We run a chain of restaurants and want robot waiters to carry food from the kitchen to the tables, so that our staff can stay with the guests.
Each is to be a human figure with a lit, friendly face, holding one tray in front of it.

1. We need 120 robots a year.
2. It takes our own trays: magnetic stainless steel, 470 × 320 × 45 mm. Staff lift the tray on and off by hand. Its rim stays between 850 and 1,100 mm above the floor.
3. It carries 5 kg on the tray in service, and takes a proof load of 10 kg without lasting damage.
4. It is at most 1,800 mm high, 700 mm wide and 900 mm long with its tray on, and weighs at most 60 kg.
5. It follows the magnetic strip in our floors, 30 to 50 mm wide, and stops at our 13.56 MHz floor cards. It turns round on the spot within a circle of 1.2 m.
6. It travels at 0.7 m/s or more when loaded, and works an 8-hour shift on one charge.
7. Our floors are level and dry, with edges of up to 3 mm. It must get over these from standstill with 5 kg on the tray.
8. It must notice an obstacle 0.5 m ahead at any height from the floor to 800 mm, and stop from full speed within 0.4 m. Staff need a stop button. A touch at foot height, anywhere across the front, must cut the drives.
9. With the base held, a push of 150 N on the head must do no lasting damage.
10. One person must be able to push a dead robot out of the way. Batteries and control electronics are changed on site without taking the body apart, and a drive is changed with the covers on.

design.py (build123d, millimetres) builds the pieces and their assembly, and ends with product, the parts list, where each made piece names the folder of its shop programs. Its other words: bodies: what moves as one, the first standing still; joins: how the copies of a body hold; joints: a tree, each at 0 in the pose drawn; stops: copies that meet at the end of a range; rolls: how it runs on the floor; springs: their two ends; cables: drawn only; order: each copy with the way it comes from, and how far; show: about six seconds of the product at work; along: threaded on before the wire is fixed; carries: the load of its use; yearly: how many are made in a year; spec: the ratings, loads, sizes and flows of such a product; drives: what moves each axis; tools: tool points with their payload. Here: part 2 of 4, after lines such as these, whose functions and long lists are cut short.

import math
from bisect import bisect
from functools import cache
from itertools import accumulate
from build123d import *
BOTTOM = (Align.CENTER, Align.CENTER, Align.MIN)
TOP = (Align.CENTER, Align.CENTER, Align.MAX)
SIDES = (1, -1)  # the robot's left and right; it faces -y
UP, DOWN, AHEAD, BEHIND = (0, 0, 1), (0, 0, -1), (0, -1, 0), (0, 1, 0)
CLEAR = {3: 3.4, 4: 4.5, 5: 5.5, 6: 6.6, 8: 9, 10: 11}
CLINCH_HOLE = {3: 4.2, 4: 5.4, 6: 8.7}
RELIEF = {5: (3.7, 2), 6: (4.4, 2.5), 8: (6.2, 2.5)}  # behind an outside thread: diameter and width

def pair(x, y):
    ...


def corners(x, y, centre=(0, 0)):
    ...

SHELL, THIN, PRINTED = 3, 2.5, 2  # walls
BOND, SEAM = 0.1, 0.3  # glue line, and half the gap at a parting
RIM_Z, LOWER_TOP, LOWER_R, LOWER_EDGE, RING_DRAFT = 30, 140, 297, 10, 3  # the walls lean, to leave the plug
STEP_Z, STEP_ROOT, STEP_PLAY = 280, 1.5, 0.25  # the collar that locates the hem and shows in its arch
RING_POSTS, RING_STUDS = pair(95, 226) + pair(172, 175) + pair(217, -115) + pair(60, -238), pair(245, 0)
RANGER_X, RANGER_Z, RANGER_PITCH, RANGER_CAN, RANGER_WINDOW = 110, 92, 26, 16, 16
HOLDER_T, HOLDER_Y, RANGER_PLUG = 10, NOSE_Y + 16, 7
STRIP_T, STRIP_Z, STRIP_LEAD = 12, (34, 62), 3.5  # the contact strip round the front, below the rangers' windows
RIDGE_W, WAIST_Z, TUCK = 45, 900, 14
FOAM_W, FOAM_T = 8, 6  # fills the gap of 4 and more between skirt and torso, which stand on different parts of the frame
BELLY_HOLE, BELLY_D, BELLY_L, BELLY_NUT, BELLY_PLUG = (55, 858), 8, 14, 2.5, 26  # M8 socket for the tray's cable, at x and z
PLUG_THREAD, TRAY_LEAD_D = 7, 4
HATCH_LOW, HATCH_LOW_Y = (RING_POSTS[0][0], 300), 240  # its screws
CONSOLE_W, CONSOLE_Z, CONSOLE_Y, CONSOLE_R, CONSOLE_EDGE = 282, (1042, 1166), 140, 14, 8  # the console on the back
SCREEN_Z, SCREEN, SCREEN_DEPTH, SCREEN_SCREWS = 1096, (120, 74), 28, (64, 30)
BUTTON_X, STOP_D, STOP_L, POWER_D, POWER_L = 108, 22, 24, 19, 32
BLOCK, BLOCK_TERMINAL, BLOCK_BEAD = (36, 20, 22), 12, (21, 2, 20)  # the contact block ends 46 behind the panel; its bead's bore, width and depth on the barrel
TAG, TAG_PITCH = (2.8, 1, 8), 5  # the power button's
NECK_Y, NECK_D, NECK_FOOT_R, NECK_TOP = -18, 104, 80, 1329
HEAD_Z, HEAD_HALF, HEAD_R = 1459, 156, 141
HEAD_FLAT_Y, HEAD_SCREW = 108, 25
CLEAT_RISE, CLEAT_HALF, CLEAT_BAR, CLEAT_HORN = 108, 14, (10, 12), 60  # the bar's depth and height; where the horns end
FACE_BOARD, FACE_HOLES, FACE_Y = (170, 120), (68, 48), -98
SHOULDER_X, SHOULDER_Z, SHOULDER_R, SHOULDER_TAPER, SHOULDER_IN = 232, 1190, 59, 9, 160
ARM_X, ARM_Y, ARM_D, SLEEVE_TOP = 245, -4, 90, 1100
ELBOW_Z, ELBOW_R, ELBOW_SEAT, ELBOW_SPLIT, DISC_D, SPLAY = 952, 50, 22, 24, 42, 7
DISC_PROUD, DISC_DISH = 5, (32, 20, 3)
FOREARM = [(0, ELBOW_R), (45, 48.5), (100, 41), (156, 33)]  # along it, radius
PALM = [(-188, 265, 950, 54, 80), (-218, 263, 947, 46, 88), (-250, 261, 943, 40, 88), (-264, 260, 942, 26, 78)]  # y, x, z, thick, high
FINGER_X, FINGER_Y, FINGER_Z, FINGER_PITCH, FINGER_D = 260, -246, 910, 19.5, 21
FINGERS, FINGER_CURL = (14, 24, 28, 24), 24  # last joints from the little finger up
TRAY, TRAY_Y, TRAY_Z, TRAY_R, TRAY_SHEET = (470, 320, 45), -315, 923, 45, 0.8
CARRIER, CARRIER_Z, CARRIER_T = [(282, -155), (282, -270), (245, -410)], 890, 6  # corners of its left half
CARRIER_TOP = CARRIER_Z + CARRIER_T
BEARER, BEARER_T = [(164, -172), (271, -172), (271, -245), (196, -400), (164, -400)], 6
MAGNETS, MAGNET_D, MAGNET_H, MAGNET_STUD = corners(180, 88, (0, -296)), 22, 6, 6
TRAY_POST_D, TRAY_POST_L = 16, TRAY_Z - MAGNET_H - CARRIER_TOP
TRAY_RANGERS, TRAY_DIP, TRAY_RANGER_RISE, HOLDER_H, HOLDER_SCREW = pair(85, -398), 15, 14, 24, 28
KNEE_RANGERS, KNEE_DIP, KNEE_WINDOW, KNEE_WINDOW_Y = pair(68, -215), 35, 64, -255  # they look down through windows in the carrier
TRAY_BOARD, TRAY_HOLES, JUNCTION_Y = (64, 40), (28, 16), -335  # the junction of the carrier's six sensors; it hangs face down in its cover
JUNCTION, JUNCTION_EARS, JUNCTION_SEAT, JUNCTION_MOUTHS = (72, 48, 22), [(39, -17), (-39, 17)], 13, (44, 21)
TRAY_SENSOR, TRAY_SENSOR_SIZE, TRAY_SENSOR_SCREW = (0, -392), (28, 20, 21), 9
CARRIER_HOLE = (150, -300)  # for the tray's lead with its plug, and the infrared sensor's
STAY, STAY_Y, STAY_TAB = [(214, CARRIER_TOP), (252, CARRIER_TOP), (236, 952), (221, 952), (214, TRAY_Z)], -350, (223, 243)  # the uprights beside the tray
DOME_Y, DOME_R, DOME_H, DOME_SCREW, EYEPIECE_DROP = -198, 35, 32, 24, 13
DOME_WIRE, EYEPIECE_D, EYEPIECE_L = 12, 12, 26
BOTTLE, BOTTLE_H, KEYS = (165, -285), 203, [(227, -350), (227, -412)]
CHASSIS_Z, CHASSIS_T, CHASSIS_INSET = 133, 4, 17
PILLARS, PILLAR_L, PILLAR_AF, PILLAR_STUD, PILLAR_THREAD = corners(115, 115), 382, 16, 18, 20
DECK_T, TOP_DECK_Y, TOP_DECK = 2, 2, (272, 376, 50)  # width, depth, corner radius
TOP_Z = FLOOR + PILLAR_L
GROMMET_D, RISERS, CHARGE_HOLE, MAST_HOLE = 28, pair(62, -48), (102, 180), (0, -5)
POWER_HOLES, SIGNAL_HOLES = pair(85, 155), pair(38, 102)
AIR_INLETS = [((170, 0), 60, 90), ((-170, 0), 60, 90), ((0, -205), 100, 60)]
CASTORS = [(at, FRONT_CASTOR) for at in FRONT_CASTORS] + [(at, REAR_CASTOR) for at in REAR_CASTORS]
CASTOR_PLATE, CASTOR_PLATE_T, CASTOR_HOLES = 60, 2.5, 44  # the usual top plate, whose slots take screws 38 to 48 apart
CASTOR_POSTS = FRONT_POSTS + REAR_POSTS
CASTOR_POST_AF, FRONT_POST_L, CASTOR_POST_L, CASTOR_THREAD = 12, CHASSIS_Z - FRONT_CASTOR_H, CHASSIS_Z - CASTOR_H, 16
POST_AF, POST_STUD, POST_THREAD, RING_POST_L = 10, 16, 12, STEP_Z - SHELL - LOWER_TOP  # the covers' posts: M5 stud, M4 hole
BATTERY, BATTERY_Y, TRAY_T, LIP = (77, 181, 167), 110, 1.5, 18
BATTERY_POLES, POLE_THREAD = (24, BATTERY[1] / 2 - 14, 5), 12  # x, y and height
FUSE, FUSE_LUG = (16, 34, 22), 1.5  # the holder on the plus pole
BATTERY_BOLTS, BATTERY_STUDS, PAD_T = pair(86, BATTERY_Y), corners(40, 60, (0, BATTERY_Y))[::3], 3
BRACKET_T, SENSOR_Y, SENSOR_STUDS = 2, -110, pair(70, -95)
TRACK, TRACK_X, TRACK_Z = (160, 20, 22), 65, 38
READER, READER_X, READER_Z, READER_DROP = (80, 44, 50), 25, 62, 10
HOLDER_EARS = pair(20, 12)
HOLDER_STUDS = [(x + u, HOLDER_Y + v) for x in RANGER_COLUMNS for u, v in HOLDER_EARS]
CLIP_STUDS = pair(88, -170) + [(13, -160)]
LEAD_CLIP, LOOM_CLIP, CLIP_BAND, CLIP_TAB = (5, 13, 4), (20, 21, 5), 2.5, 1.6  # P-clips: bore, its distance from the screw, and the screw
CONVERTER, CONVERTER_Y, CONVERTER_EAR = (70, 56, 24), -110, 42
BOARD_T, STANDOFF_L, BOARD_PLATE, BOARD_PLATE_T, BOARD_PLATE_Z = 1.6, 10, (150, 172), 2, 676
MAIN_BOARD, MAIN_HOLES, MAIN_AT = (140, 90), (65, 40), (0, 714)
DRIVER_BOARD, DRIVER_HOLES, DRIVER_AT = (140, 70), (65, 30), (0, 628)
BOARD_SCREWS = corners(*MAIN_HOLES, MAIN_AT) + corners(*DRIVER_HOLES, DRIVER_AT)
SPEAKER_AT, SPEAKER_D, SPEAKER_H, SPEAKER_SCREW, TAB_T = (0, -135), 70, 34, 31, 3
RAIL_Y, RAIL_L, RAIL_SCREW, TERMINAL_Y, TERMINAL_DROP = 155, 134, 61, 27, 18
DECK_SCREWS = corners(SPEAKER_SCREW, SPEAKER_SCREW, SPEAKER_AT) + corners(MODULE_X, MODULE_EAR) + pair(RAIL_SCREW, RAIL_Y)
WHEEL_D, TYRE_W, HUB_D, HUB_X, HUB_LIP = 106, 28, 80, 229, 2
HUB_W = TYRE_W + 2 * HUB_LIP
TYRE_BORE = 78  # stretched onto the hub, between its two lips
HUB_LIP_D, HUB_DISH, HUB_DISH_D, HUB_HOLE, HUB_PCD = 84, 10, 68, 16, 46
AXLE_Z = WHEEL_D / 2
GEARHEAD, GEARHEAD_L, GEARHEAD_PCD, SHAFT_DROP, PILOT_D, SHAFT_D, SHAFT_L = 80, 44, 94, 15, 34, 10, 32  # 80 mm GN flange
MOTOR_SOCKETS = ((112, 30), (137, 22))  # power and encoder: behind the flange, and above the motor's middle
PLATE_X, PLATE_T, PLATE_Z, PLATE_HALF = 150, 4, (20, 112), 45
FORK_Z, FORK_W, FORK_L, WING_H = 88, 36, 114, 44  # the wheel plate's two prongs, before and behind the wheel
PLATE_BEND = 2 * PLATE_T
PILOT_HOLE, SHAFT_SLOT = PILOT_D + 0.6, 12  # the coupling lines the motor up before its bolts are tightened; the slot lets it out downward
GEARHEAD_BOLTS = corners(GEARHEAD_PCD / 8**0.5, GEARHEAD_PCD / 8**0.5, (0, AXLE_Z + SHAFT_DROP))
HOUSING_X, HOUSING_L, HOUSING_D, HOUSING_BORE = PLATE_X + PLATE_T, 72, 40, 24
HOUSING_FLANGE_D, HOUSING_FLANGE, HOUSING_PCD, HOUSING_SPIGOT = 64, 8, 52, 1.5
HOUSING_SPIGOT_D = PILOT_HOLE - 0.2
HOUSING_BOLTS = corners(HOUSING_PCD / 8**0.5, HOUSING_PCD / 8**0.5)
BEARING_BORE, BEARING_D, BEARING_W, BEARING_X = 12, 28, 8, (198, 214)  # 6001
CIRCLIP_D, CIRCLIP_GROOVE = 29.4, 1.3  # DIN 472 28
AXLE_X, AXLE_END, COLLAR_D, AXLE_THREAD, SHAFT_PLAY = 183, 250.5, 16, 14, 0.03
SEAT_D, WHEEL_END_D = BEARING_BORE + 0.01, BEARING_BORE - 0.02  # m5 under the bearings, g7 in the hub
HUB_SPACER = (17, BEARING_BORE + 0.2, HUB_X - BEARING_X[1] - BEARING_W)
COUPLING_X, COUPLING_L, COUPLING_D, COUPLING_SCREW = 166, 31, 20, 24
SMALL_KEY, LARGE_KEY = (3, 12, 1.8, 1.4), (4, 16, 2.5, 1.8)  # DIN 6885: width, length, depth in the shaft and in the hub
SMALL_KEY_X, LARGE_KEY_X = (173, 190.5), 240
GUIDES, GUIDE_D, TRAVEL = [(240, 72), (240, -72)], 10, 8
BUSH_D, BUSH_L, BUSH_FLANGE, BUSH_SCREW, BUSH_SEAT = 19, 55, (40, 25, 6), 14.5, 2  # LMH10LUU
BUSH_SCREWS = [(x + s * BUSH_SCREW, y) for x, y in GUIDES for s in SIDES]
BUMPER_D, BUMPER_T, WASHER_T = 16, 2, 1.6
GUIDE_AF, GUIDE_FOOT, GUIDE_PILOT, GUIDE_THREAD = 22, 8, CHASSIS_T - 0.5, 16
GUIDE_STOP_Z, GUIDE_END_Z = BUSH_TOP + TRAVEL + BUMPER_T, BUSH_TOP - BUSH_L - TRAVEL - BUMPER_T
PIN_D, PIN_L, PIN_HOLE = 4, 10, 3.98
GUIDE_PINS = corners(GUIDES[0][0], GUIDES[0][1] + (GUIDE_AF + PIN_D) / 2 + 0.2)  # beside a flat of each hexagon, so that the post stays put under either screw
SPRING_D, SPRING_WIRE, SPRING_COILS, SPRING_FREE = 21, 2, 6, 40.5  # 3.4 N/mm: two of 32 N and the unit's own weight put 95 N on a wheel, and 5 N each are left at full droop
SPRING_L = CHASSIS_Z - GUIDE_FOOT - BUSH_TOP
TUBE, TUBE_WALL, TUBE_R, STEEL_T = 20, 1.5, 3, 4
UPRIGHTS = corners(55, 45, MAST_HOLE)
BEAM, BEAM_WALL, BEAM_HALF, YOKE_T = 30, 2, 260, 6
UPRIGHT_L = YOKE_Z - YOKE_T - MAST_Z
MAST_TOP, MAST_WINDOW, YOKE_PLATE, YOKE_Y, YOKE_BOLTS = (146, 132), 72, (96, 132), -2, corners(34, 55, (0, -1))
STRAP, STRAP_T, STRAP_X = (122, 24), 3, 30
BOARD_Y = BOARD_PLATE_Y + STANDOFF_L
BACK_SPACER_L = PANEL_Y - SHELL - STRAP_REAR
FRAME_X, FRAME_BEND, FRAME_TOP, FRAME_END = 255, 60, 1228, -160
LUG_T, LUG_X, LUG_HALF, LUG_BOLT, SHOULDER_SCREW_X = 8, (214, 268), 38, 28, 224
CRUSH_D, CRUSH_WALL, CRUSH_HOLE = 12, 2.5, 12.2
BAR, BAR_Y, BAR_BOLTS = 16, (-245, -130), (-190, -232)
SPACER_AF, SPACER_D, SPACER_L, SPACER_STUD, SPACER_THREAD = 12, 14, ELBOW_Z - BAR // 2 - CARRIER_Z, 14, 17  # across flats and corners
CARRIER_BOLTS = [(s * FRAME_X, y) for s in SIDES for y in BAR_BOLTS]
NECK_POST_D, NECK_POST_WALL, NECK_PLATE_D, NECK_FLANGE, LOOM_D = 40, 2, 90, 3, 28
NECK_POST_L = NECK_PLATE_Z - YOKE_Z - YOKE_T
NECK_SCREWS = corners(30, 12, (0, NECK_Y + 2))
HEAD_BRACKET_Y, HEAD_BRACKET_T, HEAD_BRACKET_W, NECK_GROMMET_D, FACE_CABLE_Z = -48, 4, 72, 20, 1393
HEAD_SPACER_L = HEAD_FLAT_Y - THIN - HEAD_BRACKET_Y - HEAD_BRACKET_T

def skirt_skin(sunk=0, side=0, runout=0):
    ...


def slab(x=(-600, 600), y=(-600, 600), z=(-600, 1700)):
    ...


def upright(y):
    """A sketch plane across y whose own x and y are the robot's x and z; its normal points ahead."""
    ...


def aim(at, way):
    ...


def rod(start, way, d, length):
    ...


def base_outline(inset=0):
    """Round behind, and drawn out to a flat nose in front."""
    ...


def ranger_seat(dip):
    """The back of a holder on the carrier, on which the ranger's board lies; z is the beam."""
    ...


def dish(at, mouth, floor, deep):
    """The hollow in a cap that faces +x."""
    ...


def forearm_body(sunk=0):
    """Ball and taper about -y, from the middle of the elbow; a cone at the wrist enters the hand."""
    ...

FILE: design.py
def make_elbow_disc():
    with BuildPart() as disc:
        with Locations((DISC_PROUD, 0, 0)):
            Sphere(ELBOW_R, rotation=(0, 0, 180))
        add(rod((ELBOW_R - 15, 0, 0), (1, 0, 0), DISC_D, 30), mode=Mode.INTERSECT)
        add(dish((ELBOW_R + DISC_PROUD + BOND, 0, 0), *DISC_DISH), mode=Mode.SUBTRACT)
        add(forearm_body(-BOND), mode=Mode.SUBTRACT)
    return disc.part


def forearm_place(side):
    return Pos(side * ARM_X, ARM_Y, ELBOW_Z) * Rot(0, 0, side * SPLAY)


def palm_body(sunk=0):
    wrist, across = FOREARM[-1][0] + 1 - 2 * bool(sunk), 2 * (FOREARM[-1][1] - sunk)
    with BuildPart() as palm:
        with BuildSketch(Plane(forearm_place(1) * upright(-wrist).location)):
            RectangleRounded(across, across, 0.49 * across)
        for y, x, z, thick, high in PALM:
            with BuildSketch(upright(y + (sunk + 4) * bool(sunk) * (y == PALM[-1][0]))):
                with Locations((x, z)):
                    RectangleRounded(thick - 2 * sunk, high - 2 * sunk, 0.47 * (thick - 2 * sunk))
        loft()
    return palm.part


def finger(start, way, d, length):
    """A joint of a finger, round at both ends."""
    with BuildPart() as joint:
        with BuildSketch(Plane.XZ):
            with Locations((0, length / 2)):
                SlotCenterToCenter(length, d, rotation=90)
            split(bisect_by=Plane.YZ)
        revolve(axis=Axis.Z)
    return aim(start, way) * joint.part


@cache
def make_left_hand():
    curl, knuckle = math.radians(FINGER_CURL), 34
    with BuildPart() as room:
        add(palm_body(PRINTED + 0.4))
        add(slab((FRAME_X - 10.5, FRAME_X + 10.5), (-300, BAR_BOLTS[0] + 12), (ELBOW_Z - 10.5, ELBOW_Z + 10.5)), mode=Mode.SUBTRACT)
        add([rod((FRAME_X, y, ELBOW_Z), DOWN, SPACER_D + 5, 60) for y in BAR_BOLTS], mode=Mode.SUBTRACT)
    with BuildPart() as hand:
        add(palm_body())
        for k, length in enumerate(FINGERS):
            z = FINGER_Z + k * FINGER_PITCH
            add(finger((FINGER_X, FINGER_Y, z), AHEAD, FINGER_D, knuckle))
            add(finger((FINGER_X, FINGER_Y - knuckle, z), (-math.sin(curl), -math.cos(curl), 0), FINGER_D - 3, length))
        add(finger((FINGER_X - 2, -198, ELBOW_Z + 22), (-0.1, -1, 0.16), FINGER_D + 2, 64))
        add([rod((FRAME_X, y, CARRIER_TOP + 0.5), UP, SPACER_D + 5, 35) for y in BAR_BOLTS])
        add(room.part, mode=Mode.SUBTRACT)
        add(forearm_place(1) * forearm_body(-0.4), mode=Mode.SUBTRACT)
        add(slab((FRAME_X - 8.3, FRAME_X + 8.3), (BAR_Y[0] - 1, FRAME_END), (ELBOW_Z - 8.3, ELBOW_Z + 8.3)), mode=Mode.SUBTRACT)
        add([rod((FRAME_X, y, ELBOW_Z), DOWN, SPACER_D + 0.5, 60) for y in BAR_BOLTS], mode=Mode.SUBTRACT)
    return hand.part


def make_right_hand():
    return mirror(make_left_hand(), Plane.YZ)


def dome_body(sunk=0):
    with BuildPart() as dome:
        with BuildSketch(Plane.XZ):
            Ellipse(DOME_R - sunk, DOME_H - sunk)
            Rectangle(DOME_R, DOME_H + 1, align=(Align.MIN, Align.MAX), mode=Mode.INTERSECT)
        revolve(axis=Axis.Z)
    return dome.part


def make_sensor_dome():
    nose = (0, -DOME_R, -EYEPIECE_DROP)
    with BuildPart() as dome:
        add(dome_body())
        add(dome_body(PRINTED).cut(*[rod((x, y, 1), DOWN, 9, 40) for x, y in pair(DOME_SCREW, 0)]), mode=Mode.SUBTRACT)
        add(rod(nose, BEHIND, 21, 16))
        add(rod(nose, BEHIND, EYEPIECE_D + 0.3, 20), mode=Mode.SUBTRACT)
        with Locations(pair(DOME_SCREW, 0)):
            Cylinder(2, 8, align=TOP, mode=Mode.SUBTRACT)
        with BuildSketch(Plane.YZ.offset(15)):  # a notch, so that the lead goes in with its plug on
            with Locations((DOME_WIRE, 0)):
                SlotCenterToCenter(2 * EYEPIECE_DROP, 5, rotation=90)
        extrude(amount=30, mode=Mode.SUBTRACT)
    return dome.part


def holder_screws(dip):
    """Under the middle of a holder's foot."""
    return pair(HOLDER_SCREW, round((TRAY_RANGER_RISE - 4) * math.tan(math.radians(dip)) - HOLDER_T / 2))


def ranger_holder(dip):
    """A wall that leans forward by the dip of the beam, with a boss at each end."""
    with BuildPart() as holder:
        with BuildSketch(ranger_seat(dip)):
            Rectangle(2 * HOLDER_SCREW, 3 * HOLDER_H)
            holes(pair(RANGER_PITCH / 2, 0), RANGER_CAN + 0.3)
        extrude(amount=HOLDER_T)
        add(slab(z=(0, HOLDER_H)), mode=Mode.INTERSECT)
        with Locations(holder_screws(dip)):
            Cylinder(4.5, 10, align=BOTTOM)
            Cylinder(2, 8, align=BOTTOM, mode=Mode.SUBTRACT)
    return holder.part


def make_tray_ranger_holder():
    return ranger_holder(TRAY_DIP)


def make_knee_ranger_holder():
    return ranger_holder(KNEE_DIP)


def make_junction_cover():
    """Keeps spills off the tray board, and holds it clear of the carrier; the plugs go in through mouths in its rim."""
    length, width, high = JUNCTION
    with BuildPart() as cover:
        with BuildSketch():
            RectangleRounded(length, width, 6)
        extrude(amount=high)
        with Locations(JUNCTION_EARS):
            Cylinder(4.5, 10, align=BOTTOM)
            Cylinder(2, 8, align=BOTTOM, mode=Mode.SUBTRACT)
        with BuildSketch():
            RectangleRounded(length - 2 * PRINTED, width - 2 * PRINTED, 6 - PRINTED)
        extrude(amount=high - PRINTED, mode=Mode.SUBTRACT)
        with BuildSketch():
            Rectangle(JUNCTION_MOUTHS[0], 2 * width)
            Rectangle(length, JUNCTION_MOUTHS[1], align=(Align.MIN, Align.CENTER))
        extrude(amount=JUNCTION_SEAT, mode=Mode.SUBTRACT)
        with BuildSketch(Plane.XY.offset(JUNCTION_SEAT)):
            with Locations(corners(*TRAY_HOLES)):
                Circle(4)
                Circle(2, mode=Mode.SUBTRACT)
        extrude(amount=high - PRINTED - JUNCTION_SEAT)
    return cover.part


def make_base_ranger_holder():
    drop, half = CHASSIS_Z - RANGER_Z, 10
    span, reach = (size + 8 for size in HOLDER_EARS[0])
    with BuildPart() as holder:
        Box(2 * half, HOLDER_T, drop + 24, align=TOP)
        with BuildSketch():
            with Locations((0, reach / 2)):
                Rectangle(2 * span, reach)
            with Locations(HOLDER_EARS):  # slots set the cans close behind their windows
                SlotCenterToCenter(4, CLEAR[4], rotation=90, mode=Mode.SUBTRACT)
        extrude(amount=-TAB_T)
        with BuildSketch(*[Plane.YZ.offset(s * (half - 1)) for s in SIDES]):  # gussets
            Polygon((0, -16), (HOLDER_T / 2, -16), (reach, -TAB_T), (0, -TAB_T), align=None)
        extrude(amount=1, both=True)
        add([rod((0, -10, -drop + s * RANGER_PITCH / 2), BEHIND, RANGER_CAN + 0.3, 20) for s in SIDES], mode=Mode.SUBTRACT)
    return holder.part


def make_carrier():
    """Lies on the two bearers, and carries only the sensors."""
    with BuildPart() as carrier:
        with BuildSketch() as outline:
            Polygon(*CARRIER[::-1], *[(-x, y) for x, y in CARRIER], align=None)
            fillet(outline.vertices(), 30)
            holes(CARRIER_BOLTS, SPACER_D + 2)
            holes(MAGNETS, CLEAR[6])
            holes(carrier_screws(), CLEAR[3])
            holes(pair(DOME_SCREW, DOME_Y), CLEAR[3])
            holes([CARRIER_HOLE], 16)
            with Locations([(x, KNEE_WINDOW_Y) for x, _ in KNEE_RANGERS]):
                RectangleRounded(KNEE_WINDOW, KNEE_WINDOW, 8, mode=Mode.SUBTRACT)
            with Locations(pair(sum(STAY_TAB) / 2, STAY_Y)):
                RectangleRounded(STAY_TAB[1] - STAY_TAB[0] + 2, CARRIER_T + 0.2, 0.8, mode=Mode.SUBTRACT)
        extrude(amount=CARRIER_T)
    return carrier.part


def make_tray_stay():
    """Keeps the tray from sliding sideways; its tab is cemented into the carrier."""
    tab = [(STAY_TAB[0], CARRIER_TOP), (STAY_TAB[0], CARRIER_Z), (STAY_TAB[1], CARRIER_Z), (STAY_TAB[1], CARRIER_TOP)]
    with BuildPart() as stay:
        with BuildSketch() as outline:
            Polygon(STAY[0], *tab, *STAY[1:], align=None)
            fillet(outline.vertices().group_by(Axis.Y)[-1], 4)
        extrude(amount=CARRIER_T)
    return stay.part


def make_bearer():
    """Takes the tray's load from two magnet posts to the spacers under a hand."""
    with BuildPart() as bearer:
        with BuildSketch() as outline:
            Polygon(*BEARER[::-1], align=None)
            fillet(outline.vertices(), 10)
            holes(CARRIER_BOLTS[:2], CLEAR[6])
            holes(MAGNETS[::2], CLEAR[4])
        extrude(amount=BEARER_T)
    return bearer.part


def make_tray_post():
    """Tapped M4 right through."""
    return spacer(TRAY_POST_D, 4, TRAY_POST_L)


def carrier_inserts():
    """Under the four rangers' holders and the junction's cover."""
    feet = [(at, holder_screws(TRAY_DIP)) for at in TRAY_RANGERS] + [(at, holder_screws(KNEE_DIP)) for at in KNEE_RANGERS] + [((0, JUNCTION_Y), JUNCTION_EARS)]
    return [(x + u, y + v) for (x, y), screws in feet for u, v in screws]


def carrier_screws():
    return carrier_inserts() + pair(TRAY_SENSOR_SCREW, TRAY_SENSOR[1])


def holes(spots, d):
    """Cuts round holes in the sketch that is being drawn."""
    with Locations(spots):
        Circle(d / 2, mode=Mode.SUBTRACT)


# ================================================================ Chassis and decks


DOWN_STUDS, UP_STUDS = HOLDER_STUDS + SENSOR_STUDS + CLIP_STUDS, pair(CONVERTER_EAR, CONVERTER_Y) + RING_STUDS


def make_chassis():
    with BuildPart() as chassis:
        with BuildSketch():
            add(base_outline(CHASSIS_INSET))
            for spot, width, depth in AIR_INLETS:
                with Locations(spot):
                    RectangleRounded(width, depth, 15, mode=Mode.SUBTRACT)
            holes(PILLARS, CLEAR[8])
            holes(corners(*GUIDES[0]), GUIDE_D)
            holes(GUIDE_PINS, PIN_HOLE)
            holes(CASTOR_POSTS, 6)
            holes(RING_POSTS, CLEAR[5])
            holes(BATTERY_STUDS, CLEAR[4])
            holes(BATTERY_BOLTS, CLINCH_HOLE[6])
            holes(DOWN_STUDS + UP_STUDS, 4)
            holes(RISERS + [CHARGE_HOLE], GROMMET_D)
        extrude(amount=CHASSIS_T)
    return chassis.part


def make_top_deck():
    with BuildPart() as deck:
        with BuildSketch():
            with Locations((0, TOP_DECK_Y)):
                RectangleRounded(*TOP_DECK)
            holes(PILLARS, CLEAR[8])
            holes(SIGNAL_HOLES + POWER_HOLES, GROMMET_D)
            holes([SPEAKER_AT], SPEAKER_D)
            holes(DECK_SCREWS, CLINCH_HOLE[4])
        extrude(amount=DECK_T)
    return deck.part


def hexagon(across):
    with BuildSketch() as section:
        RegularPolygon(across / 2, 6, major_radius=False)
    return section.sketch


def hex_post(across, length, d, stud, tap, deep):
    """A tapped hole at its foot, and a threaded stud on top."""
    with BuildPart() as post:
        extrude(hexagon(across), length)
        with Locations((0, 0, length)):
            Cylinder(d / 2, stud, align=BOTTOM)
        chamfer(post.edges().sort_by(Axis.Z)[-1], 1)
        add(Pos(0, 0, length) * ring(d + 2, *RELIEF[d]), mode=Mode.SUBTRACT)
        Cylinder(tap / 2, deep, align=BOTTOM, mode=Mode.SUBTRACT)
    return post.part


HEX_POSTS = {
    "Pillar": (PILLAR_AF, PILLAR_L, 8, PILLAR_STUD, 8, PILLAR_THREAD),
    "Spacer": (SPACER_AF, SPACER_L, 6, SPACER_STUD, 6, SPACER_THREAD),
    **{name: (POST_AF, length, 5, POST_STUD, 4, POST_THREAD) for name, length in (("Ring post", RING_POST_L), ("Back post", BACK_SPACER_L), ("Head post", HEAD_SPACER_L))},
}


def make_pillar():
    return hex_post(*HEX_POSTS["Pillar"])


def make_ring_post():
    return hex_post(*HEX_POSTS["Ring post"])


def make_back_post():
    return hex_post(*HEX_POSTS["Back post"])


def make_head_post():
    return hex_post(*HEX_POSTS["Head post"])


def make_spacer():
    """Screws into the wrist bar, and pins the hand."""
    return hex_post(*HEX_POSTS["Spacer"])


def make_castor_post():
    with BuildPart() as post:
        extrude(hexagon(CASTOR_POST_AF), CASTOR_POST_L)
        with Locations((0, 0, 0), (0, 0, CASTOR_POST_L - CASTOR_THREAD)):
            Cylinder(3, CASTOR_THREAD, align=BOTTOM, mode=Mode.SUBTRACT)
    return post.part


def make_front_castor_post():
    """Drilled right through, and tapped M6 from both ends."""
    with BuildPart() as post:
        extrude(hexagon(CASTOR_POST_AF), FRONT_POST_L)
        Hole(3)
    return post.part


def spacer(outside, bore, length):
    with BuildPart() as tube:
        Cylinder(outside / 2, length, align=BOTTOM)
        chamfer(tube.edges().filter_by(GeomType.CIRCLE), 0.5)
        Hole(bore / 2)
    return tube.part


def angle_section(corner, a, b, t, r=None):
    """An angle of sheet from its outer corner: legs a and b, with their signs, bent at the radius r or one thickness."""
    u, v, r = math.copysign(t, a), math.copysign(t, b), r or t
    with BuildSketch() as section:
        with Locations(corner):
            Polygon(*[(0, 0), (a, 0), (a, v), (u, v), (u, b), (0, b)][:: 1 if a * b > 0 else -1], align=None)
        fillet(section.vertices().sort_by_distance((corner[0] + u, corner[1] + v))[0], r)
        fillet(section.vertices().sort_by_distance(corner)[0], r + t)
    return section.sketch


def make_battery_tray():
    half = (BATTERY[0] + 1 + 2 * TRAY_T, BATTERY[1] / 2 + 1 + 2 * TRAY_T)
    with BuildPart() as tray:
        for s in SIDES:
            extrude(Plane.XZ * angle_section((s * half[0], 0), -s * half[0], LIP, TRAY_T), half[1] - 6, both=True)
            extrude(Plane.YZ * angle_section((s * half[1], 0), -s * half[1], LIP, TRAY_T), half[0] - 6, both=True)
        with Locations([(x, y - BATTERY_Y) for x, y in BATTERY_STUDS]):
            Cylinder(2, 10, mode=Mode.SUBTRACT)
    return tray.part


def make_battery_bar():
    with BuildPart() as bar:
        with BuildSketch():
            RectangleRounded(2 * BATTERY_BOLTS[0][0] + 20, 30, 6)
            holes(pair(BATTERY_BOLTS[0][0], 0), CLEAR[6])
        extrude(amount=STEEL_T)
    return bar.part


def make_battery_pad():
    with BuildPart() as pad:
        with BuildSketch():
            RectangleRounded(2 * BATTERY[0] - 4, 28, 3)
        extrude(amount=PAD_T)
    return pad.part


def make_sensor_bracket():
    with BuildPart() as bracket:
        extrude(Plane.YZ * angle_section((SENSOR_Y, CHASSIS_Z), 26, TRACK_Z - 12 - CHASSIS_Z, BRACKET_T), SENSOR_STUDS[0][0] + 12, both=True)
        with BuildSketch(Plane.XY.offset(CHASSIS_Z)):
            with Locations(SENSOR_STUDS):
                Circle(CLEAR[4] / 2)
        extrude(amount=-BRACKET_T, mode=Mode.SUBTRACT)
        with BuildSketch(upright(SENSOR_Y)):  # slots set the sensors' height
            with Locations(pair(TRACK_X, TRACK_Z + 2) + pair(READER_X, READER_Z)):
                SlotCenterToCenter(10, CLEAR[4], rotation=90)
            with Locations((0, CHASSIS_Z - 32)):
                SlotOverall(90, 28)
        extrude(amount=-BRACKET_T, mode=Mode.SUBTRACT)
    return bracket.part


def make_hatch_bracket():
    """A bar on the two rear ring screws, with an ear at each end; the batteries pass between the ears."""
    ear, front = 15, RING_POSTS[0][1] - 12
    section = Plane.YZ * angle_section((HATCH_LOW_Y, STEP_Z), front - HATCH_LOW_Y, HATCH_LOW[1] + 7 - STEP_Z, BRACKET_T)
    with BuildPart() as bracket:
        for x, z in pair(*HATCH_LOW):
            extrude(Pos(x, 0, 0) * section, ear / 2, both=True)
        add(slab((-HATCH_LOW[0], HATCH_LOW[0]), (front, RING_POSTS[0][1] + 6), (STEP_Z, STEP_Z + BRACKET_T)))
        add([rod((x, y, STEP_Z), UP, CLEAR[4], BRACKET_T) for x, y in RING_POSTS[:2]], mode=Mode.SUBTRACT)
        add([rod((x, HATCH_LOW_Y, z), AHEAD, CLINCH_HOLE[4], BRACKET_T) for x, z in pair(*HATCH_LOW)], mode=Mode.SUBTRACT)
    return bracket.part


def board(size, screws):
    with BuildPart() as bare:
        with BuildSketch():
            RectangleRounded(*size, 3)
            holes(corners(*screws), 3.2)
        extrude(amount=BOARD_T)
    return bare.part


def make_main_board():
    return board(MAIN_BOARD, MAIN_HOLES)


def make_driver_board():
    return board(DRIVER_BOARD, DRIVER_HOLES)


def make_tray_board():
    return board(TRAY_BOARD, TRAY_HOLES)


def make_face_board():
    return board(FACE_BOARD, FACE_HOLES)


# ================================================================ Drive unit


def housing_bolts():
    return [(y, AXLE_Z + z) for y, z in HOUSING_BOLTS]


def make_wheel_plate():
    """Carries motor and housing; its two prongs reach out to the ball bushes."""
    foot, top = PLATE_Z
    half = GUIDES[0][1] + FORK_W / 2
    with BuildPart() as plate:
        for _, y in GUIDES:
            extrude(upright(y) * angle_section((PLATE_X, FORK_Z), FORK_L, -WING_H, PLATE_T, PLATE_BEND), FORK_W / 2, both=True)
        with BuildSketch(Plane.YZ.offset(PLATE_X)):
            with Locations((0, foot)):
                RectangleRounded(2 * PLATE_HALF, top - foot, 6, align=(Align.CENTER, Align.MIN))
            with Locations((0, FORK_Z - WING_H)):
                Rectangle(2 * half, WING_H - PLATE_BEND - 2 * PLATE_T, align=(Align.CENTER, Align.MIN))
        extrude(amount=PLATE_T)
        with BuildSketch(Plane.YZ.offset(PLATE_X)):
            with Locations((0, AXLE_Z)):
                Circle(PILOT_HOLE / 2)
                Rectangle(SHAFT_SLOT, AXLE_Z, align=(Align.CENTER, Align.MAX))
            with Locations(GEARHEAD_BOLTS):
                Circle(CLEAR[5] / 2)
            with Locations(housing_bolts()):
                Circle(2.5)
        extrude(amount=PLATE_T, mode=Mode.SUBTRACT)
        with BuildSketch(Plane.XY.offset(FORK_Z)):
            with Locations(GUIDES):
                Circle(BUSH_D / 2)
            with Locations(BUSH_SCREWS):
                Circle(2)
        extrude(amount=-PLATE_T, mode=Mode.SUBTRACT)
    return plate.part


def make_guide_post():
    """Hangs from z = 0: pilot, hexagon, a collar that guides the spring and ends the upward travel, and the journal."""
    with BuildPart() as guide:
        extrude(hexagon(GUIDE_AF), GUIDE_FOOT, dir=DOWN)
        Cylinder((GUIDE_D - SHAFT_PLAY) / 2, GUIDE_PILOT, align=BOTTOM)
        Cylinder(BUMPER_D / 2, CHASSIS_Z - GUIDE_STOP_Z, align=TOP)
        Cylinder((GUIDE_D - SHAFT_PLAY) / 2, CHASSIS_Z - GUIDE_END_Z, align=TOP)
        rims = guide.edges().filter_by(GeomType.CIRCLE).group_by(Axis.Z)
        chamfer([rims[0][0], rims[1].sort_by(SortBy.RADIUS)[-1], rims[-1][0]], 0.5)
        with Locations((0, 0, GUIDE_PILOT - GUIDE_THREAD), (0, 0, GUIDE_END_Z - CHASSIS_Z)):
            Cylinder(3, GUIDE_THREAD, align=BOTTOM, mode=Mode.SUBTRACT)
    return guide.part


def ring(outside, bore, length, align=BOTTOM):
    with BuildPart() as plain:
        Cylinder(outside / 2, length, align=align)
        Cylinder(bore / 2, length, align=align, mode=Mode.SUBTRACT)
    return plain.part


def make_spring():
    return ring(SPRING_D, SPRING_D - 2 * SPRING_WIRE, SPRING_L)


def make_bumper():
    """Stretched onto its post."""
    return ring(BUMPER_D, GUIDE_D - 0.6, BUMPER_T)


def make_bearing_housing():
    seat, clip = BEARING_X[0] - HOUSING_X, BEARING_X[1] + BEARING_W - HOUSING_X
    with BuildPart() as housing:
        Cylinder(HOUSING_FLANGE_D / 2, HOUSING_FLANGE, align=BOTTOM)
        Cylinder(HOUSING_D / 2, HOUSING_L, align=BOTTOM)
        Cylinder(HOUSING_SPIGOT_D / 2, HOUSING_SPIGOT, align=TOP)
        Hole(HOUSING_BORE / 2)
        with Locations((0, 0, seat)):
            Cylinder(BEARING_D / 2, HOUSING_L, align=BOTTOM, mode=Mode.SUBTRACT)
        chamfer(housing.edges().group_by(Axis.Z)[-1], 0.5)
        with Locations((0, 0, clip)):
            Cylinder(CIRCLIP_D / 2, CIRCLIP_GROOVE, align=BOTTOM, mode=Mode.SUBTRACT)
        with Locations(HOUSING_BOLTS):
            Hole(CLEAR[5] / 2)
    return housing.part


def keyseat(key, d, z):
    """The pocket for a key in the +x side of a shaft along z."""
    with BuildPart() as seat:
        with BuildSketch(Plane((d / 2 - key[2], 0, z), x_dir=UP, z_dir=(1, 0, 0))):
            SlotOverall(key[1], key[0])
        extrude(amount=key[0])
    return seat.part


def make_axle():
    length = AXLE_END - AXLE_X
    with BuildPart() as axle:
        Cylinder((SHAFT_D - SHAFT_PLAY) / 2, length, align=BOTTOM)
        with Locations((0, 0, BEARING_X[0] - AXLE_X)):
            Cylinder(WHEEL_END_D / 2, AXLE_END - BEARING_X[0], align=BOTTOM)
            Cylinder(SEAT_D / 2, BEARING_X[1] + BEARING_W - BEARING_X[0], align=BOTTOM)
        with Locations((0, 0, BEARING_X[0] + BEARING_W - AXLE_X)):
            Cylinder(COLLAR_D / 2, BEARING_X[1] - BEARING_X[0] - BEARING_W, align=BOTTOM)
        rims = axle.edges().filter_by(GeomType.CIRCLE).group_by(Axis.Z)
        chamfer([rims[0][0], rims[1].sort_by(SortBy.RADIUS)[-1], rims[-1][0]], 0.5)
        add([keyseat(SMALL_KEY, SHAFT_D, SMALL_KEY_X[1] - AXLE_X), keyseat(LARGE_KEY, BEARING_BORE, LARGE_KEY_X - AXLE_X)], mode=Mode.SUBTRACT)
        with Locations((0, 0, length)):
            Cylinder(2.5, AXLE_THREAD, align=TOP, mode=Mode.SUBTRACT)
    return axle.part


def make_coupling():
    with BuildPart() as coupling:
        Cylinder(COUPLING_D / 2, COUPLING_L, align=BOTTOM)
        Hole(SHAFT_D / 2)
        chamfer(coupling.edges().filter_by(GeomType.CIRCLE), 0.5)
        Box(SHAFT_D / 2 + SMALL_KEY[3], SMALL_KEY[0], COUPLING_L, align=(Align.MIN, Align.CENTER, Align.MIN), mode=Mode.SUBTRACT)
        add(rod((0, 0, COUPLING_SCREW), (-1, 0, 0), 4, COUPLING_D), mode=Mode.SUBTRACT)
    return coupling.part


def make_hub_spacer():
    return spacer(*HUB_SPACER)

def hub_holes():
    return [tuple(place.position)[:2] for place in PolarLocations(HUB_PCD / 2, 6, 30).local_locations]


def make_wheel_hub():
    with BuildPart() as hub:
        Cylinder(HUB_D / 2, HUB_W, align=BOTTOM)
        with Locations((0, 0, 0), (0, 0, HUB_W - HUB_LIP)):
            Cylinder(HUB_LIP_D / 2, HUB_LIP, align=BOTTOM)
        Hole(BEARING_BORE / 2)
        chamfer([hub.edges().group_by(Axis.Z)[-1].sort_by(SortBy.RADIUS)[-1], hub.edges().group_by(Axis.Z)[0].sort_by(SortBy.RADIUS)[0]], 0.5)
        with Locations((0, 0, HUB_W)):
            Cylinder(HUB_DISH_D / 2, HUB_DISH, align=TOP, mode=Mode.SUBTRACT)
        Box(BEARING_BORE / 2 + LARGE_KEY[3], LARGE_KEY[0], HUB_W, align=(Align.MIN, Align.CENTER, Align.MIN), mode=Mode.SUBTRACT)
        with Locations(hub_holes()):
            Hole(HUB_HOLE / 2)
    return hub.part


# ================================================================ Mast, yoke and arm frames


def box_section(side, wall, r):
    with BuildSketch() as section:
        RectangleRounded(side, side, r)
        RectangleRounded(side - 2 * wall, side - 2 * wall, r - wall, mode=Mode.SUBTRACT)
    return section.sketch


def make_mast_foot():
    half, hollow, r = PILLARS[0][0] + 17, 78, 116
    with BuildPart() as foot:
        with BuildSketch():
            RectangleRounded(2 * half, 2 * half, 16)
            with PolarLocations(hollow + r, 4):
                Circle(r, mode=Mode.SUBTRACT)
            holes(PILLARS, CLEAR[8])
            holes([MAST_HOLE], 60)
            holes(UPRIGHTS, 8)  # vents
        extrude(amount=STEEL_T)
    return foot.part


def make_upright():
    with BuildPart() as tube:
        extrude(box_section(TUBE, TUBE_WALL, TUBE_R), UPRIGHT_L)
    return tube.part


def make_mast_strap():
    with BuildPart() as strap:
        with BuildSketch():
            RectangleRounded(*STRAP, 2)
            holes(pair(STRAP_X, 0), CLEAR[5])
        extrude(amount=STRAP_T)
    return strap.part


def make_board_plate():
    with BuildPart() as plate:
        with BuildSketch():
            with Locations((0, BOARD_PLATE_Z)):
                RectangleRounded(*BOARD_PLATE, 4)
            with Locations(MAIN_AT):
                RectangleRounded(84, 66, 10, mode=Mode.SUBTRACT)
            with Locations(DRIVER_AT):
                RectangleRounded(84, 50, 10, mode=Mode.SUBTRACT)
            holes(BOARD_SCREWS, CLINCH_HOLE[3])
        extrude(amount=BOARD_PLATE_T)
    return plate.part


def make_mast_top():
    with BuildPart() as plate:
        with BuildSketch():
            with Locations((0, YOKE_Y)):
                RectangleRounded(*MAST_TOP, 8)
            with Locations(MAST_HOLE):
                RectangleRounded(MAST_WINDOW, MAST_WINDOW, 10, mode=Mode.SUBTRACT)
            holes(YOKE_BOLTS, 6)
        extrude(amount=YOKE_T)
    return plate.part


def make_yoke_plate():
    with BuildPart() as plate:
        with BuildSketch():
            with Locations((0, YOKE_Y)):
                RectangleRounded(*YOKE_PLATE, 8)
            holes(YOKE_BOLTS, CLEAR[6])
            holes([(0, NECK_Y)], LOOM_D)
        extrude(amount=YOKE_T)
    return plate.part


def make_shoulder_beam():
    with BuildPart() as beam:
        extrude(Plane.YZ * box_section(BEAM, BEAM_WALL, 2 * BEAM_WALL), BEAM_HALF, both=True)
    return beam.part


def make_shoulder_lug():
    with BuildPart() as lug:
        with BuildSketch():
            with Locations((sum(LUG_X) / 2, 0)):
                RectangleRounded(LUG_X[1] - LUG_X[0], 2 * LUG_HALF, 8)
            holes([(FRAME_X, s * LUG_BOLT) for s in SIDES], 6)
            holes([(SHOULDER_SCREW_X, s * LUG_BOLT) for s in SIDES], CLEAR[4])
        extrude(amount=LUG_T)
    return lug.part


def make_neck_post():
    return ring(NECK_POST_D, NECK_POST_D - 2 * NECK_POST_WALL, NECK_POST_L)


def make_neck_plate():
    with BuildPart() as plate:
        with BuildSketch():
            with Locations((0, NECK_Y)):
                Circle(NECK_PLATE_D / 2)
            holes([(0, NECK_Y)], LOOM_D)
            holes(NECK_SCREWS, 4)
        extrude(amount=STEEL_T)
    return plate.part


def make_head_bracket():
    top = HEAD_Z + CLEAT_RISE + 9
    with BuildPart() as bracket:
        extrude(Plane.YZ * angle_section((HEAD_BRACKET_Y, NECK_TOP), 52, top - NECK_TOP, HEAD_BRACKET_T), HEAD_BRACKET_W / 2, both=True)
        with BuildSketch(Plane.XY.offset(NECK_TOP)):
            with Locations(NECK_SCREWS):
                Circle(CLEAR[4] / 2)
            with Locations((0, NECK_Y)):
                Circle(NECK_GROMMET_D / 2)
        extrude(amount=HEAD_BRACKET_T, mode=Mode.SUBTRACT)
        with BuildSketch(upright(HEAD_BRACKET_Y)):
            with Locations(pair(CLEAT_HALF, HEAD_Z + CLEAT_RISE)):
                Circle(CLEAR[4] / 2)
            with Locations(pair(CLEAT_HALF, HEAD_Z - CLEAT_RISE)):  # slots take up the distance between the bonded cleats
                SlotCenterToCenter(5, CLEAR[4], rotation=90)
            with Locations([(0, HEAD_Z + s * HEAD_SCREW) for s in SIDES]):
                Circle(CLEAR[5] / 2)
            with Locations((0, FACE_CABLE_Z)):
                Circle(NECK_GROMMET_D / 2)
            with Locations((0, HEAD_Z + 70)):
                RectangleRounded(40, 48, 10)
        extrude(amount=-HEAD_BRACKET_T, mode=Mode.SUBTRACT)
    return bracket.part


def make_arm_frame():
    with BuildPart() as frame:
        with BuildLine():
            FilletPolyline((0, ARM_Y, FRAME_TOP), (0, ARM_Y, ELBOW_Z), (0, FRAME_END, ELBOW_Z), radius=FRAME_BEND)
        with BuildSketch(Plane((0, ARM_Y, FRAME_TOP))):
            add(box_section(TUBE, TUBE_WALL, TUBE_R))
        sweep()
        add([rod((0, ARM_Y - TUBE, SHOULDER_Z + s * LUG_BOLT), BEHIND, CRUSH_HOLE, 2 * TUBE) for s in SIDES], mode=Mode.SUBTRACT)
    return frame.part


def make_crush_tube():
    """Welded through the arm frame, to bear the bolt."""
    return ring(CRUSH_D, CRUSH_D - 2 * CRUSH_WALL, TUBE)


def make_wrist_bar():
    with BuildPart() as bar:
        extrude(upright(BAR_Y[1]) * Face.make_rect(BAR, BAR), BAR_Y[1] - BAR_Y[0], dir=AHEAD)
        with Locations([(0, y) for y in BAR_BOLTS]):
            Hole(3)
    return bar.part


# ================================================================ Bought parts, by their outer sizes


def make_cap_screw(d, length):  # ISO 4762
    head, key = {3: (5.5, 2.5), 4: (7, 3), 5: (8.5, 4), 6: (10, 5), 8: (13, 6), 10: (16, 8)}[d]
    with BuildPart() as screw:
        Cylinder(head / 2, d, align=BOTTOM)
        Cylinder(d / 2, length, align=TOP)
        with BuildSketch(Plane.XY.offset(d)):
            RegularPolygon(key / 2, 6, major_radius=False)
        extrude(amount=-0.55 * d, mode=Mode.SUBTRACT)
    return screw.part


def make_button_screw(d, length):  # ISO 7380
    head, key = {3: (5.7, 2), 4: (7.6, 2.5), 5: (9.5, 3), 6: (10.5, 4)}[d]
    with BuildPart() as screw:
        Cylinder(head / 2, 0.55 * d, align=BOTTOM)
        fillet(screw.edges().sort_by(Axis.Z)[-1], 0.45 * d)
        Cylinder(d / 2, length, align=TOP)
        with BuildSketch(Plane.XY.offset(0.55 * d)):
            RegularPolygon(key / 2, 6, major_radius=False)
        extrude(amount=-0.33 * d, mode=Mode.SUBTRACT)
    return screw.part


def make_set_screw():  # ISO 4026 M4x5
    with BuildPart() as screw:
        Cylinder(2, 5, align=TOP)
        with BuildSketch():
            RegularPolygon(1, 6, major_radius=False)
        extrude(amount=-2, mode=Mode.SUBTRACT)
    return screw.part


def make_nut(d, across, high, collar=0):
    with BuildPart() as nut:
        with BuildSketch():
            RegularPolygon(across / 2, 6, major_radius=False)
        extrude(amount=high)
        if collar:
            Cylinder(0.47 * across, high + collar, align=BOTTOM)
        Hole(d / 2)
    return nut.part


def make_clinch_nut(d):
    body, high = {3: (6.3, 1.5), 4: (7.9, 2), 6: (11, 4)}[d]
    with BuildPart() as nut:
        Cylinder(body / 2, high, align=BOTTOM)
        Cylinder(CLINCH_HOLE[d] / 2, 0.9, align=TOP)
        Hole(d / 2)
    return nut.part


def make_threaded_rod():
    with BuildPart() as threaded:
        Cylinder(3, 200, align=TOP)
    return threaded.part


def make_stud(d, length):
    with BuildPart() as stud:
        Cylinder(d / 2, length, align=BOTTOM)
    return stud.part


def make_guide_pin():  # ISO 2338
    with BuildPart() as pin:
        Cylinder(PIN_D / 2, PIN_L, align=BOTTOM)
        chamfer(pin.edges().filter_by(GeomType.CIRCLE), 0.4)
    return pin.part


def make_ball_bush():  # LMH10LUU
    with BuildPart() as bush:
        with BuildSketch():
            RectangleRounded(*BUSH_FLANGE[:2], 10)
            holes(pair(BUSH_SCREW, 0), CLEAR[4])
        extrude(amount=BUSH_FLANGE[2])
        Cylinder((BUSH_D - SHAFT_PLAY) / 2, BUSH_L - BUSH_FLANGE[2], align=TOP)
        Hole(GUIDE_D / 2)
        add([rod((x, y, BUSH_SEAT), UP, 7.5, BUSH_FLANGE[2]) for x, y in pair(BUSH_SCREW, 0)], mode=Mode.SUBTRACT)
    return bush.part


def make_grommet(hole, panel):
    """Pushed into a panel whose top is z = 0; its tapered lip springs out beneath."""
    with BuildPart() as grommet:
        Cylinder(hole / 2 + 2, 2, align=BOTTOM)
        Cylinder(hole / 2, panel, align=TOP)
        with Locations((0, 0, -panel)):
            Cone(hole / 2 - 1, hole / 2 + 0.8, 2.5, align=TOP)
        Hole(hole / 2 - 3)
    return grommet.part


def make_p_clip(bore, reach, screw):  # DIN 3016
    radius = bore / 2 + CLIP_BAND
    with BuildPart() as clip:
        with BuildSketch(Plane.XZ):
            Polygon((-reach, 0), (6, 0), (6, CLIP_TAB), (-reach, CLIP_TAB), align=None)
            with Locations((-reach, radius)):
                Circle(radius)
                Circle(bore / 2, mode=Mode.SUBTRACT)
        extrude(amount=6, both=True)
        Hole(CLEAR[screw] / 2)
    return clip.part


def make_circlip():  # DIN 472 28
    with BuildPart() as clip:
        add(ring(CIRCLIP_D, 24, 1.2))
        Box(CIRCLIP_D, 6, 3, align=(Align.MIN, Align.CENTER, Align.CENTER), mode=Mode.SUBTRACT)
    return clip.part


def make_key(key, d):
    return keyseat(key, d, 0)


def make_tyre():
    with BuildPart() as tyre:
        Cylinder(WHEEL_D / 2, TYRE_W, align=BOTTOM)
        fillet(tyre.edges().filter_by(GeomType.CIRCLE), 4)
        Hole(TYRE_BORE / 2)
    return tyre.part


def make_gearmotor():
    """z runs out along the shaft from the flange; the shaft lies toward +x of the motor's middle."""
    with BuildPart() as motor:
        with BuildSketch():
            with Locations((-SHAFT_DROP, 0)):
                RectangleRounded(GEARHEAD, GEARHEAD, 6)
            holes([(AXLE_Z - z, y) for y, z in GEARHEAD_BOLTS], CLEAR[5])
        extrude(amount=-GEARHEAD_L)
        Cylinder(PILOT_D / 2, 2, align=BOTTOM)
        with Locations((-SHAFT_DROP, 0, -GEARHEAD_L)):
            Cylinder(30, 84, align=TOP)
            Cylinder(22, 100, align=TOP)  # Hall encoder
        with Locations([(-SHAFT_DROP - rise, 0, -back) for back, rise in MOTOR_SOCKETS]):
            Box(12, 14, 10)
        Cylinder(SHAFT_D / 2 + 0.03, 40, mode=Mode.SUBTRACT)
        with Locations((0, 0, -20)):
            Cylinder(10.03, 6.1, mode=Mode.SUBTRACT)
    return motor.part


def make_gearmotor_shaft():
    with BuildPart() as shaft:
        with Locations((0, 0, -20)):
            Cylinder(SHAFT_D / 2 - 0.01, SHAFT_L + 20, align=BOTTOM)
            Cylinder(10, 6)
        add(keyseat(SMALL_KEY, SHAFT_D, SMALL_KEY_X[0] - PLATE_X), mode=Mode.SUBTRACT)
    return shaft.part


def make_castor_plate():
    with BuildPart() as plate:
        with BuildSketch():
            RectangleRounded(CASTOR_PLATE, CASTOR_PLATE, 5)
            holes(corners(CASTOR_HOLES / 2, CASTOR_HOLES / 2), CLEAR[6])
        extrude(amount=-CASTOR_PLATE_T)
        Cylinder(17, 6, align=TOP)
        Cylinder(4, 12, align=TOP)
        with Locations((0, 0, -10.1)):
            Cylinder(7, 2, align=TOP)
    return plate.part


def make_castor_fork(size):
    d, width, high, trail = size
    axle, inside = (trail, d / 2 - high), width / 2 + 1.5
    with BuildPart() as fork:
        with BuildSketch(Plane.YZ):
            with BuildLine():
                Polyline((-12, -7), (12, -7), (axle[0] + 7, axle[1]), (axle[0] + 3, axle[1] - 6), (axle[0] - 5, axle[1] - 6), (-12, -16), close=True)
            make_face()
        extrude(amount=inside + 2, both=True)
        add(slab(x=(-inside, inside), z=(-100, -10)), mode=Mode.SUBTRACT)
        with Locations((0, 0, -6)):
            Cylinder(18, 4, align=TOP)
        Cylinder(4.05, 11, align=TOP, mode=Mode.SUBTRACT)
        add(rod((-inside - 3, *axle), (1, 0, 0), 6, 2 * inside + 6))
    return fork.part


def make_castor_wheel(size):
    d, width = size[:2]
    with BuildPart() as wheel:
        Cylinder(d / 2, width)
        fillet(wheel.edges().filter_by(GeomType.CIRCLE), 4)
        Cylinder(7, width + 2.8)
        Hole(3.04)
    return wheel.part


def make_battery():
    with BuildPart() as battery:
        with BuildSketch():
            RectangleRounded(BATTERY[0], BATTERY[1], 4)
        extrude(amount=BATTERY[2])
        with Locations([(x, y, BATTERY[2]) for x, y in pair(*BATTERY_POLES[:2])]):
            Cylinder(6, BATTERY_POLES[2], align=BOTTOM)
        add([rod((x, y, BATTERY[2] + BATTERY_POLES[2]), DOWN, 5, POLE_THREAD) for x, y in pair(*BATTERY_POLES[:2])], mode=Mode.SUBTRACT)
    return battery.part


def make_fuse_holder():
    """Its lug lies on the battery's pole."""
    with BuildPart() as holder:
        with BuildSketch():
            with Locations((0, -6)):
                SlotCenterToCenter(12, 12, rotation=90)
            holes([(0, 0)], CLEAR[5])
        extrude(amount=FUSE_LUG)
        with Locations((0, -12, 0)):
            Box(*FUSE, align=(Align.CENTER, Align.MAX, Align.MIN))
    return holder.part


def make_cased_unit(size, ear):
    """A potted module with two screw ears."""
    with BuildPart() as unit:
        with BuildSketch():
            RectangleRounded(2 * ear + 12, 16, 4)
            holes(pair(ear, 0), CLEAR[4])
        extrude(amount=TAB_T)
        with BuildSketch():
            RectangleRounded(size[0], size[1], 3)
        extrude(amount=size[2])
    return unit.part


def make_tapped_unit(size, screws, d):
    """A sensor in a box that stands on z = 0, with tapped holes in that face."""
    with BuildPart() as unit:
        with BuildSketch():
            RectangleRounded(size[0], size[1], 2)
        extrude(amount=size[2])
        with Locations(screws):
            Cylinder(d / 2, 8, align=BOTTOM, mode=Mode.SUBTRACT)
    return unit.part


def make_ranger():
    with BuildPart() as ranger:
        Box(45, 20, BOARD_T, align=TOP)
        with Locations((0, 0, -BOARD_T)):
            Box(12, 6, RANGER_PLUG, align=TOP)
        with Locations(pair(RANGER_PITCH / 2, 0)):
            Cylinder(RANGER_CAN / 2, 12, align=BOTTOM)
        with Locations([(x, 0, 12) for x, _ in pair(RANGER_PITCH / 2, 0)]):
            Cylinder(RANGER_CAN / 2 - 1.5, 1, align=TOP, mode=Mode.SUBTRACT)
    return ranger.part


def make_panel_part(d, length, head, high, recess=0):
    """A barrel through a panel at z = 0, with its head outside."""
    with BuildPart() as part:
        Cylinder(head / 2, high, align=BOTTOM)
        chamfer(part.edges().sort_by(Axis.Z)[-1], 0.8)
        Cylinder(d / 2, length, align=TOP)
        if recess:
            with Locations((0, 0, high)):
                Cylinder(recess / 2, 1.5, align=TOP, mode=Mode.SUBTRACT)
    return part.part


def make_belly_socket():
    """Goes in from behind, with its lead on; z = 0 is its flange's face."""
    return make_panel_part(BELLY_D, BELLY_L, 11, 12)


def make_tray_plug():
    """Moulded onto its lead, which runs through to the contacts."""
    with BuildPart() as plug:
        Cylinder(5.5, BELLY_PLUG, align=BOTTOM)
        chamfer(plug.edges().sort_by(Axis.Z)[-1], 2)
        Cylinder(BELLY_D / 2, PLUG_THREAD, align=BOTTOM, mode=Mode.SUBTRACT)
        Cylinder(TRAY_LEAD_D / 2, BELLY_PLUG, align=BOTTOM, mode=Mode.SUBTRACT)
    return plug.part


def make_waist_foam():
    """Stuck round the skirt's top, and drawn at its free thickness."""
    with BuildPart() as foam:
        add(skirt_skin(-FOAM_T) & slab(z=(WAIST_Z + 1, WAIST_Z + 1 + FOAM_W)))
        add(skirt_skin(), mode=Mode.SUBTRACT)
    return foam.part


def button_barrel(recess=0):
    """For a hole of 22 to IEC 60947-5-1, with a groove for its contact block."""
    bore, width, depth = BLOCK_BEAD
    with BuildPart() as barrel:
        add(make_panel_part(STOP_D, STOP_L, 29, 10, recess))
        add(Pos(0, 0, -depth) * ring(STOP_D + 2, bore, width), mode=Mode.SUBTRACT)
    return barrel.part


def make_stop_button():
    with BuildPart() as button:
        add(button_barrel())
        with Locations((0, 0, 10)):
            Cylinder(20, 14, align=BOTTOM)
        fillet(button.edges().sort_by(Axis.Z)[-1], 9)
    return button.part


def make_release_button():
    return button_barrel(23)


def make_contact_block():
    """Clips onto the barrel from behind the panel, which is at z = 0; its terminals face away from it."""
    bore, width, depth = BLOCK_BEAD
    with BuildPart() as block:
        add(Pos(0, 0, -STOP_L) * ring(STOP_D + 3, STOP_D + 0.1, STOP_L - depth + width))
        add(Pos(0, 0, -depth) * ring(STOP_D + 3, bore + 0.1, width))
        add(slab(y=(-4, 4)), mode=Mode.INTERSECT)
        with Locations((0, 0, -STOP_L)):
            Box(*BLOCK, align=TOP)
    return block.part


def make_power_button():
    with BuildPart() as button:
        add(make_panel_part(POWER_D, POWER_L, 22, 2.5, 15))
        with Locations([(0, k * TAG_PITCH, -POWER_L) for k in (-1, 0, 1)]):
            Box(*TAG, align=TOP)
    return button.part


def make_contact_strip():
    """Follows the lower ring's wall from one flank round the nose to the other."""
    with BuildPart() as strip:
        for grow, mode in ((BOND + STRIP_T, Mode.ADD), (BOND, Mode.SUBTRACT)):
            extrude(Pos(0, 0, RIM_Z - 6) * base_outline(-grow), STRIP_Z[1] - RIM_Z + 16, dir=UP, taper=RING_DRAFT, mode=mode)
        add(slab(y=(-20, -400), z=STRIP_Z), mode=Mode.INTERSECT)
    return strip.part


def make_screen():
    with BuildPart() as screen:
        with BuildSketch():
            RectangleRounded(SCREEN[0] + 20, SCREEN[1] + 14, 6)
        extrude(amount=10)
        with BuildSketch():
            RectangleRounded(*SCREEN, 6)
        extrude(amount=-SCREEN_DEPTH)
        with Locations((0, 0, 10)):
            Box(SCREEN[0] - 10, SCREEN[1] - 10, 1, align=TOP, mode=Mode.SUBTRACT)
        with Locations(corners(*SCREEN_SCREWS)):
            Cylinder(1.5, 7, align=BOTTOM, mode=Mode.SUBTRACT)
    return screen.part


def make_speaker():
    with BuildPart() as speaker:
        with BuildSketch():
            RectangleRounded(78, 78, 10)
            holes(corners(SPEAKER_SCREW, SPEAKER_SCREW), CLEAR[4])
        extrude(amount=TAB_T)
        Cone(36, 18, 20, align=BOTTOM)
        Cylinder(22, SPEAKER_H, align=BOTTOM)
        Cone(33, 10, 14, align=BOTTOM, mode=Mode.SUBTRACT)
    return speaker.part


def make_rail():  # EN 60715, 35 x 7.5
    with BuildPart() as rail:
        with BuildSketch(Plane.YZ):
            Polygon((0, 0), (13.5, 0), (13.5, 6.5), (17.5, 6.5), (17.5, 7.5), (12.5, 7.5), (12.5, 1), (0, 1), align=None)
            mirror(about=Plane.YZ)
        extrude(amount=RAIL_L / 2, both=True)
        with Locations(pair(RAIL_SCREW, 0)):
            Hole(CLEAR[4] / 2)
    return rail.part


def make_rail_unit(width, high):
    """Clips on the rail; its terminals lie on the two shoulders."""
    with BuildPart() as unit:
        with BuildSketch(Plane.YZ):
            Polygon((0, 7.5), (17.5, 7.5), (17.5, 6.5), (17, 6.5), (18, 3), (34, 3), (34, high - TERMINAL_DROP), (20, high - TERMINAL_DROP), (20, high), (0, high), align=None)
            mirror(about=Plane.YZ)
        extrude(amount=width / 2, both=True)
    return unit.part


def make_tray_magnet():
    with BuildPart() as magnet:
        Cylinder(MAGNET_D / 2, MAGNET_H, align=BOTTOM)
        Cylinder(2, MAGNET_STUD, align=TOP)
    return magnet.part


def tray_body(sunk=0):
    length, width, deep = TRAY
    with BuildPart() as tray:
        for z, inset in ((sunk, 22), (deep + sunk / 10, 11)):
            with BuildSketch(Plane.XY.offset(z)):
                RectangleRounded(length - 2 * (inset + sunk), width - 2 * (inset + sunk), TRAY_R - inset + 8 - sunk)
        loft()
        fillet(tray.edges().group_by(Axis.Z)[0], 12 - sunk)
    return tray.part


def make_tray():
    with BuildPart() as tray:
        with BuildSketch(Plane.XY.offset(TRAY[2])):
            RectangleRounded(*TRAY[:2], TRAY_R + 8)
        extrude(amount=-4)
        fillet(tray.edges().filter_by(Plane.XY), 1.8)  # rolled rim
        with BuildSketch(Plane.XY.offset(TRAY[2] - TRAY_SHEET)):
            RectangleRounded(TRAY[0] - 6, TRAY[1] - 6, TRAY_R + 5)
        extrude(amount=-5, mode=Mode.SUBTRACT)
        add(tray_body())
        add(tray_body(TRAY_SHEET), mode=Mode.SUBTRACT)
    return tray.part


def make_return_key():
    with BuildPart() as key:
        Box(30, 50, 15, align=BOTTOM)
        fillet(key.edges().filter_by(Axis.Z), 5)
        with Locations((0, 0, 15)):
            Cylinder(9, 2, align=BOTTOM)
        with Locations((-15, 0, 7.5)):  # the window that faces the tray
            Box(2, 34, 9, mode=Mode.SUBTRACT)
    return key.part


def make_bottle():
    with BuildPart() as bottle:
        with BuildSketch(Plane.XZ):
            with BuildLine():
                FilletPolyline((0, 0), (34, 0), (34, 152), (13, 182), (13, 190), radius=8)
                Polyline((13, 190), (13, BOTTLE_H), (0, BOTTLE_H), (0, 0))
            make_face()
        revolve(axis=Axis.Z)
    return bottle.part


def make_bottle_cap():
    with BuildPart() as cap:
        Cylinder(16, 17, align=TOP)
        with Locations((0, 0, -2)):
            Cylinder(13, 15, align=TOP, mode=Mode.SUBTRACT)
    return cap.part


# ================================================================ Places


def flat(spots, z, way=UP):
    return [Pos(x, y, z) * Rot(0 if way == UP else 180, 0, 0) for x, y in spots]


def across(spots, y, way):
    """At (x, z) on a plane across y, with z toward way and y up."""
    return [Plane((x, y, z), x_dir=(-way[1], 0, 0), z_dir=way).location for x, z in spots]


def on_axle(x, y=0, z=AXLE_Z, way=1):
    return Pos(x, y, z) * Rot(0, 90 * way, 0)


def driven(*places):
    """The left drive unit's places, then the right one's, which is the same unit turned round."""
    return [Rot(0, 0, turn) * place for turn in (0, 180) for place in places]


def flipped(z):
    """A piece as drawn, and the same turned over about y."""
    return [Location(), Pos(0, 0, 2 * z) * Rot(0, 180, 0)]


def both_sides(spots):
    return [(s * x, z) for s in SIDES for x, z in spots]


def on_the_plate(spots):
    return [Plane((x, BOARD_Y, z), x_dir=(1, 0, 0), z_dir=BEHIND).location for x, z in spots]


def inside(plane, depth):
    """Behind a wall, facing inward."""
    return plane.offset(-depth).location * Rot(180, 0, 0)


DECK_TOP = TOP_Z + DECK_T
CASTOR_AXLES = [(x, y + trail, d / 2) for (x, y), (d, _, _, trail) in CASTORS]
RANGER_SEATS = [Pos(x, y, CARRIER_TOP) * ranger_seat(dip).location for spots, dip in ((TRAY_RANGERS, TRAY_DIP), (KNEE_RANGERS, KNEE_DIP)) for x, y in spots]
TRAY_BOARD_SPOTS, TRAY_BOARD_Z = corners(*TRAY_HOLES, (0, JUNCTION_Y)), CARRIER_TOP + JUNCTION_SEAT
STOP_PLACE = across([(BUTTON_X, SCREEN_Z)], CONSOLE_Y, BEHIND)[0] * Rot(0, 0, 90)
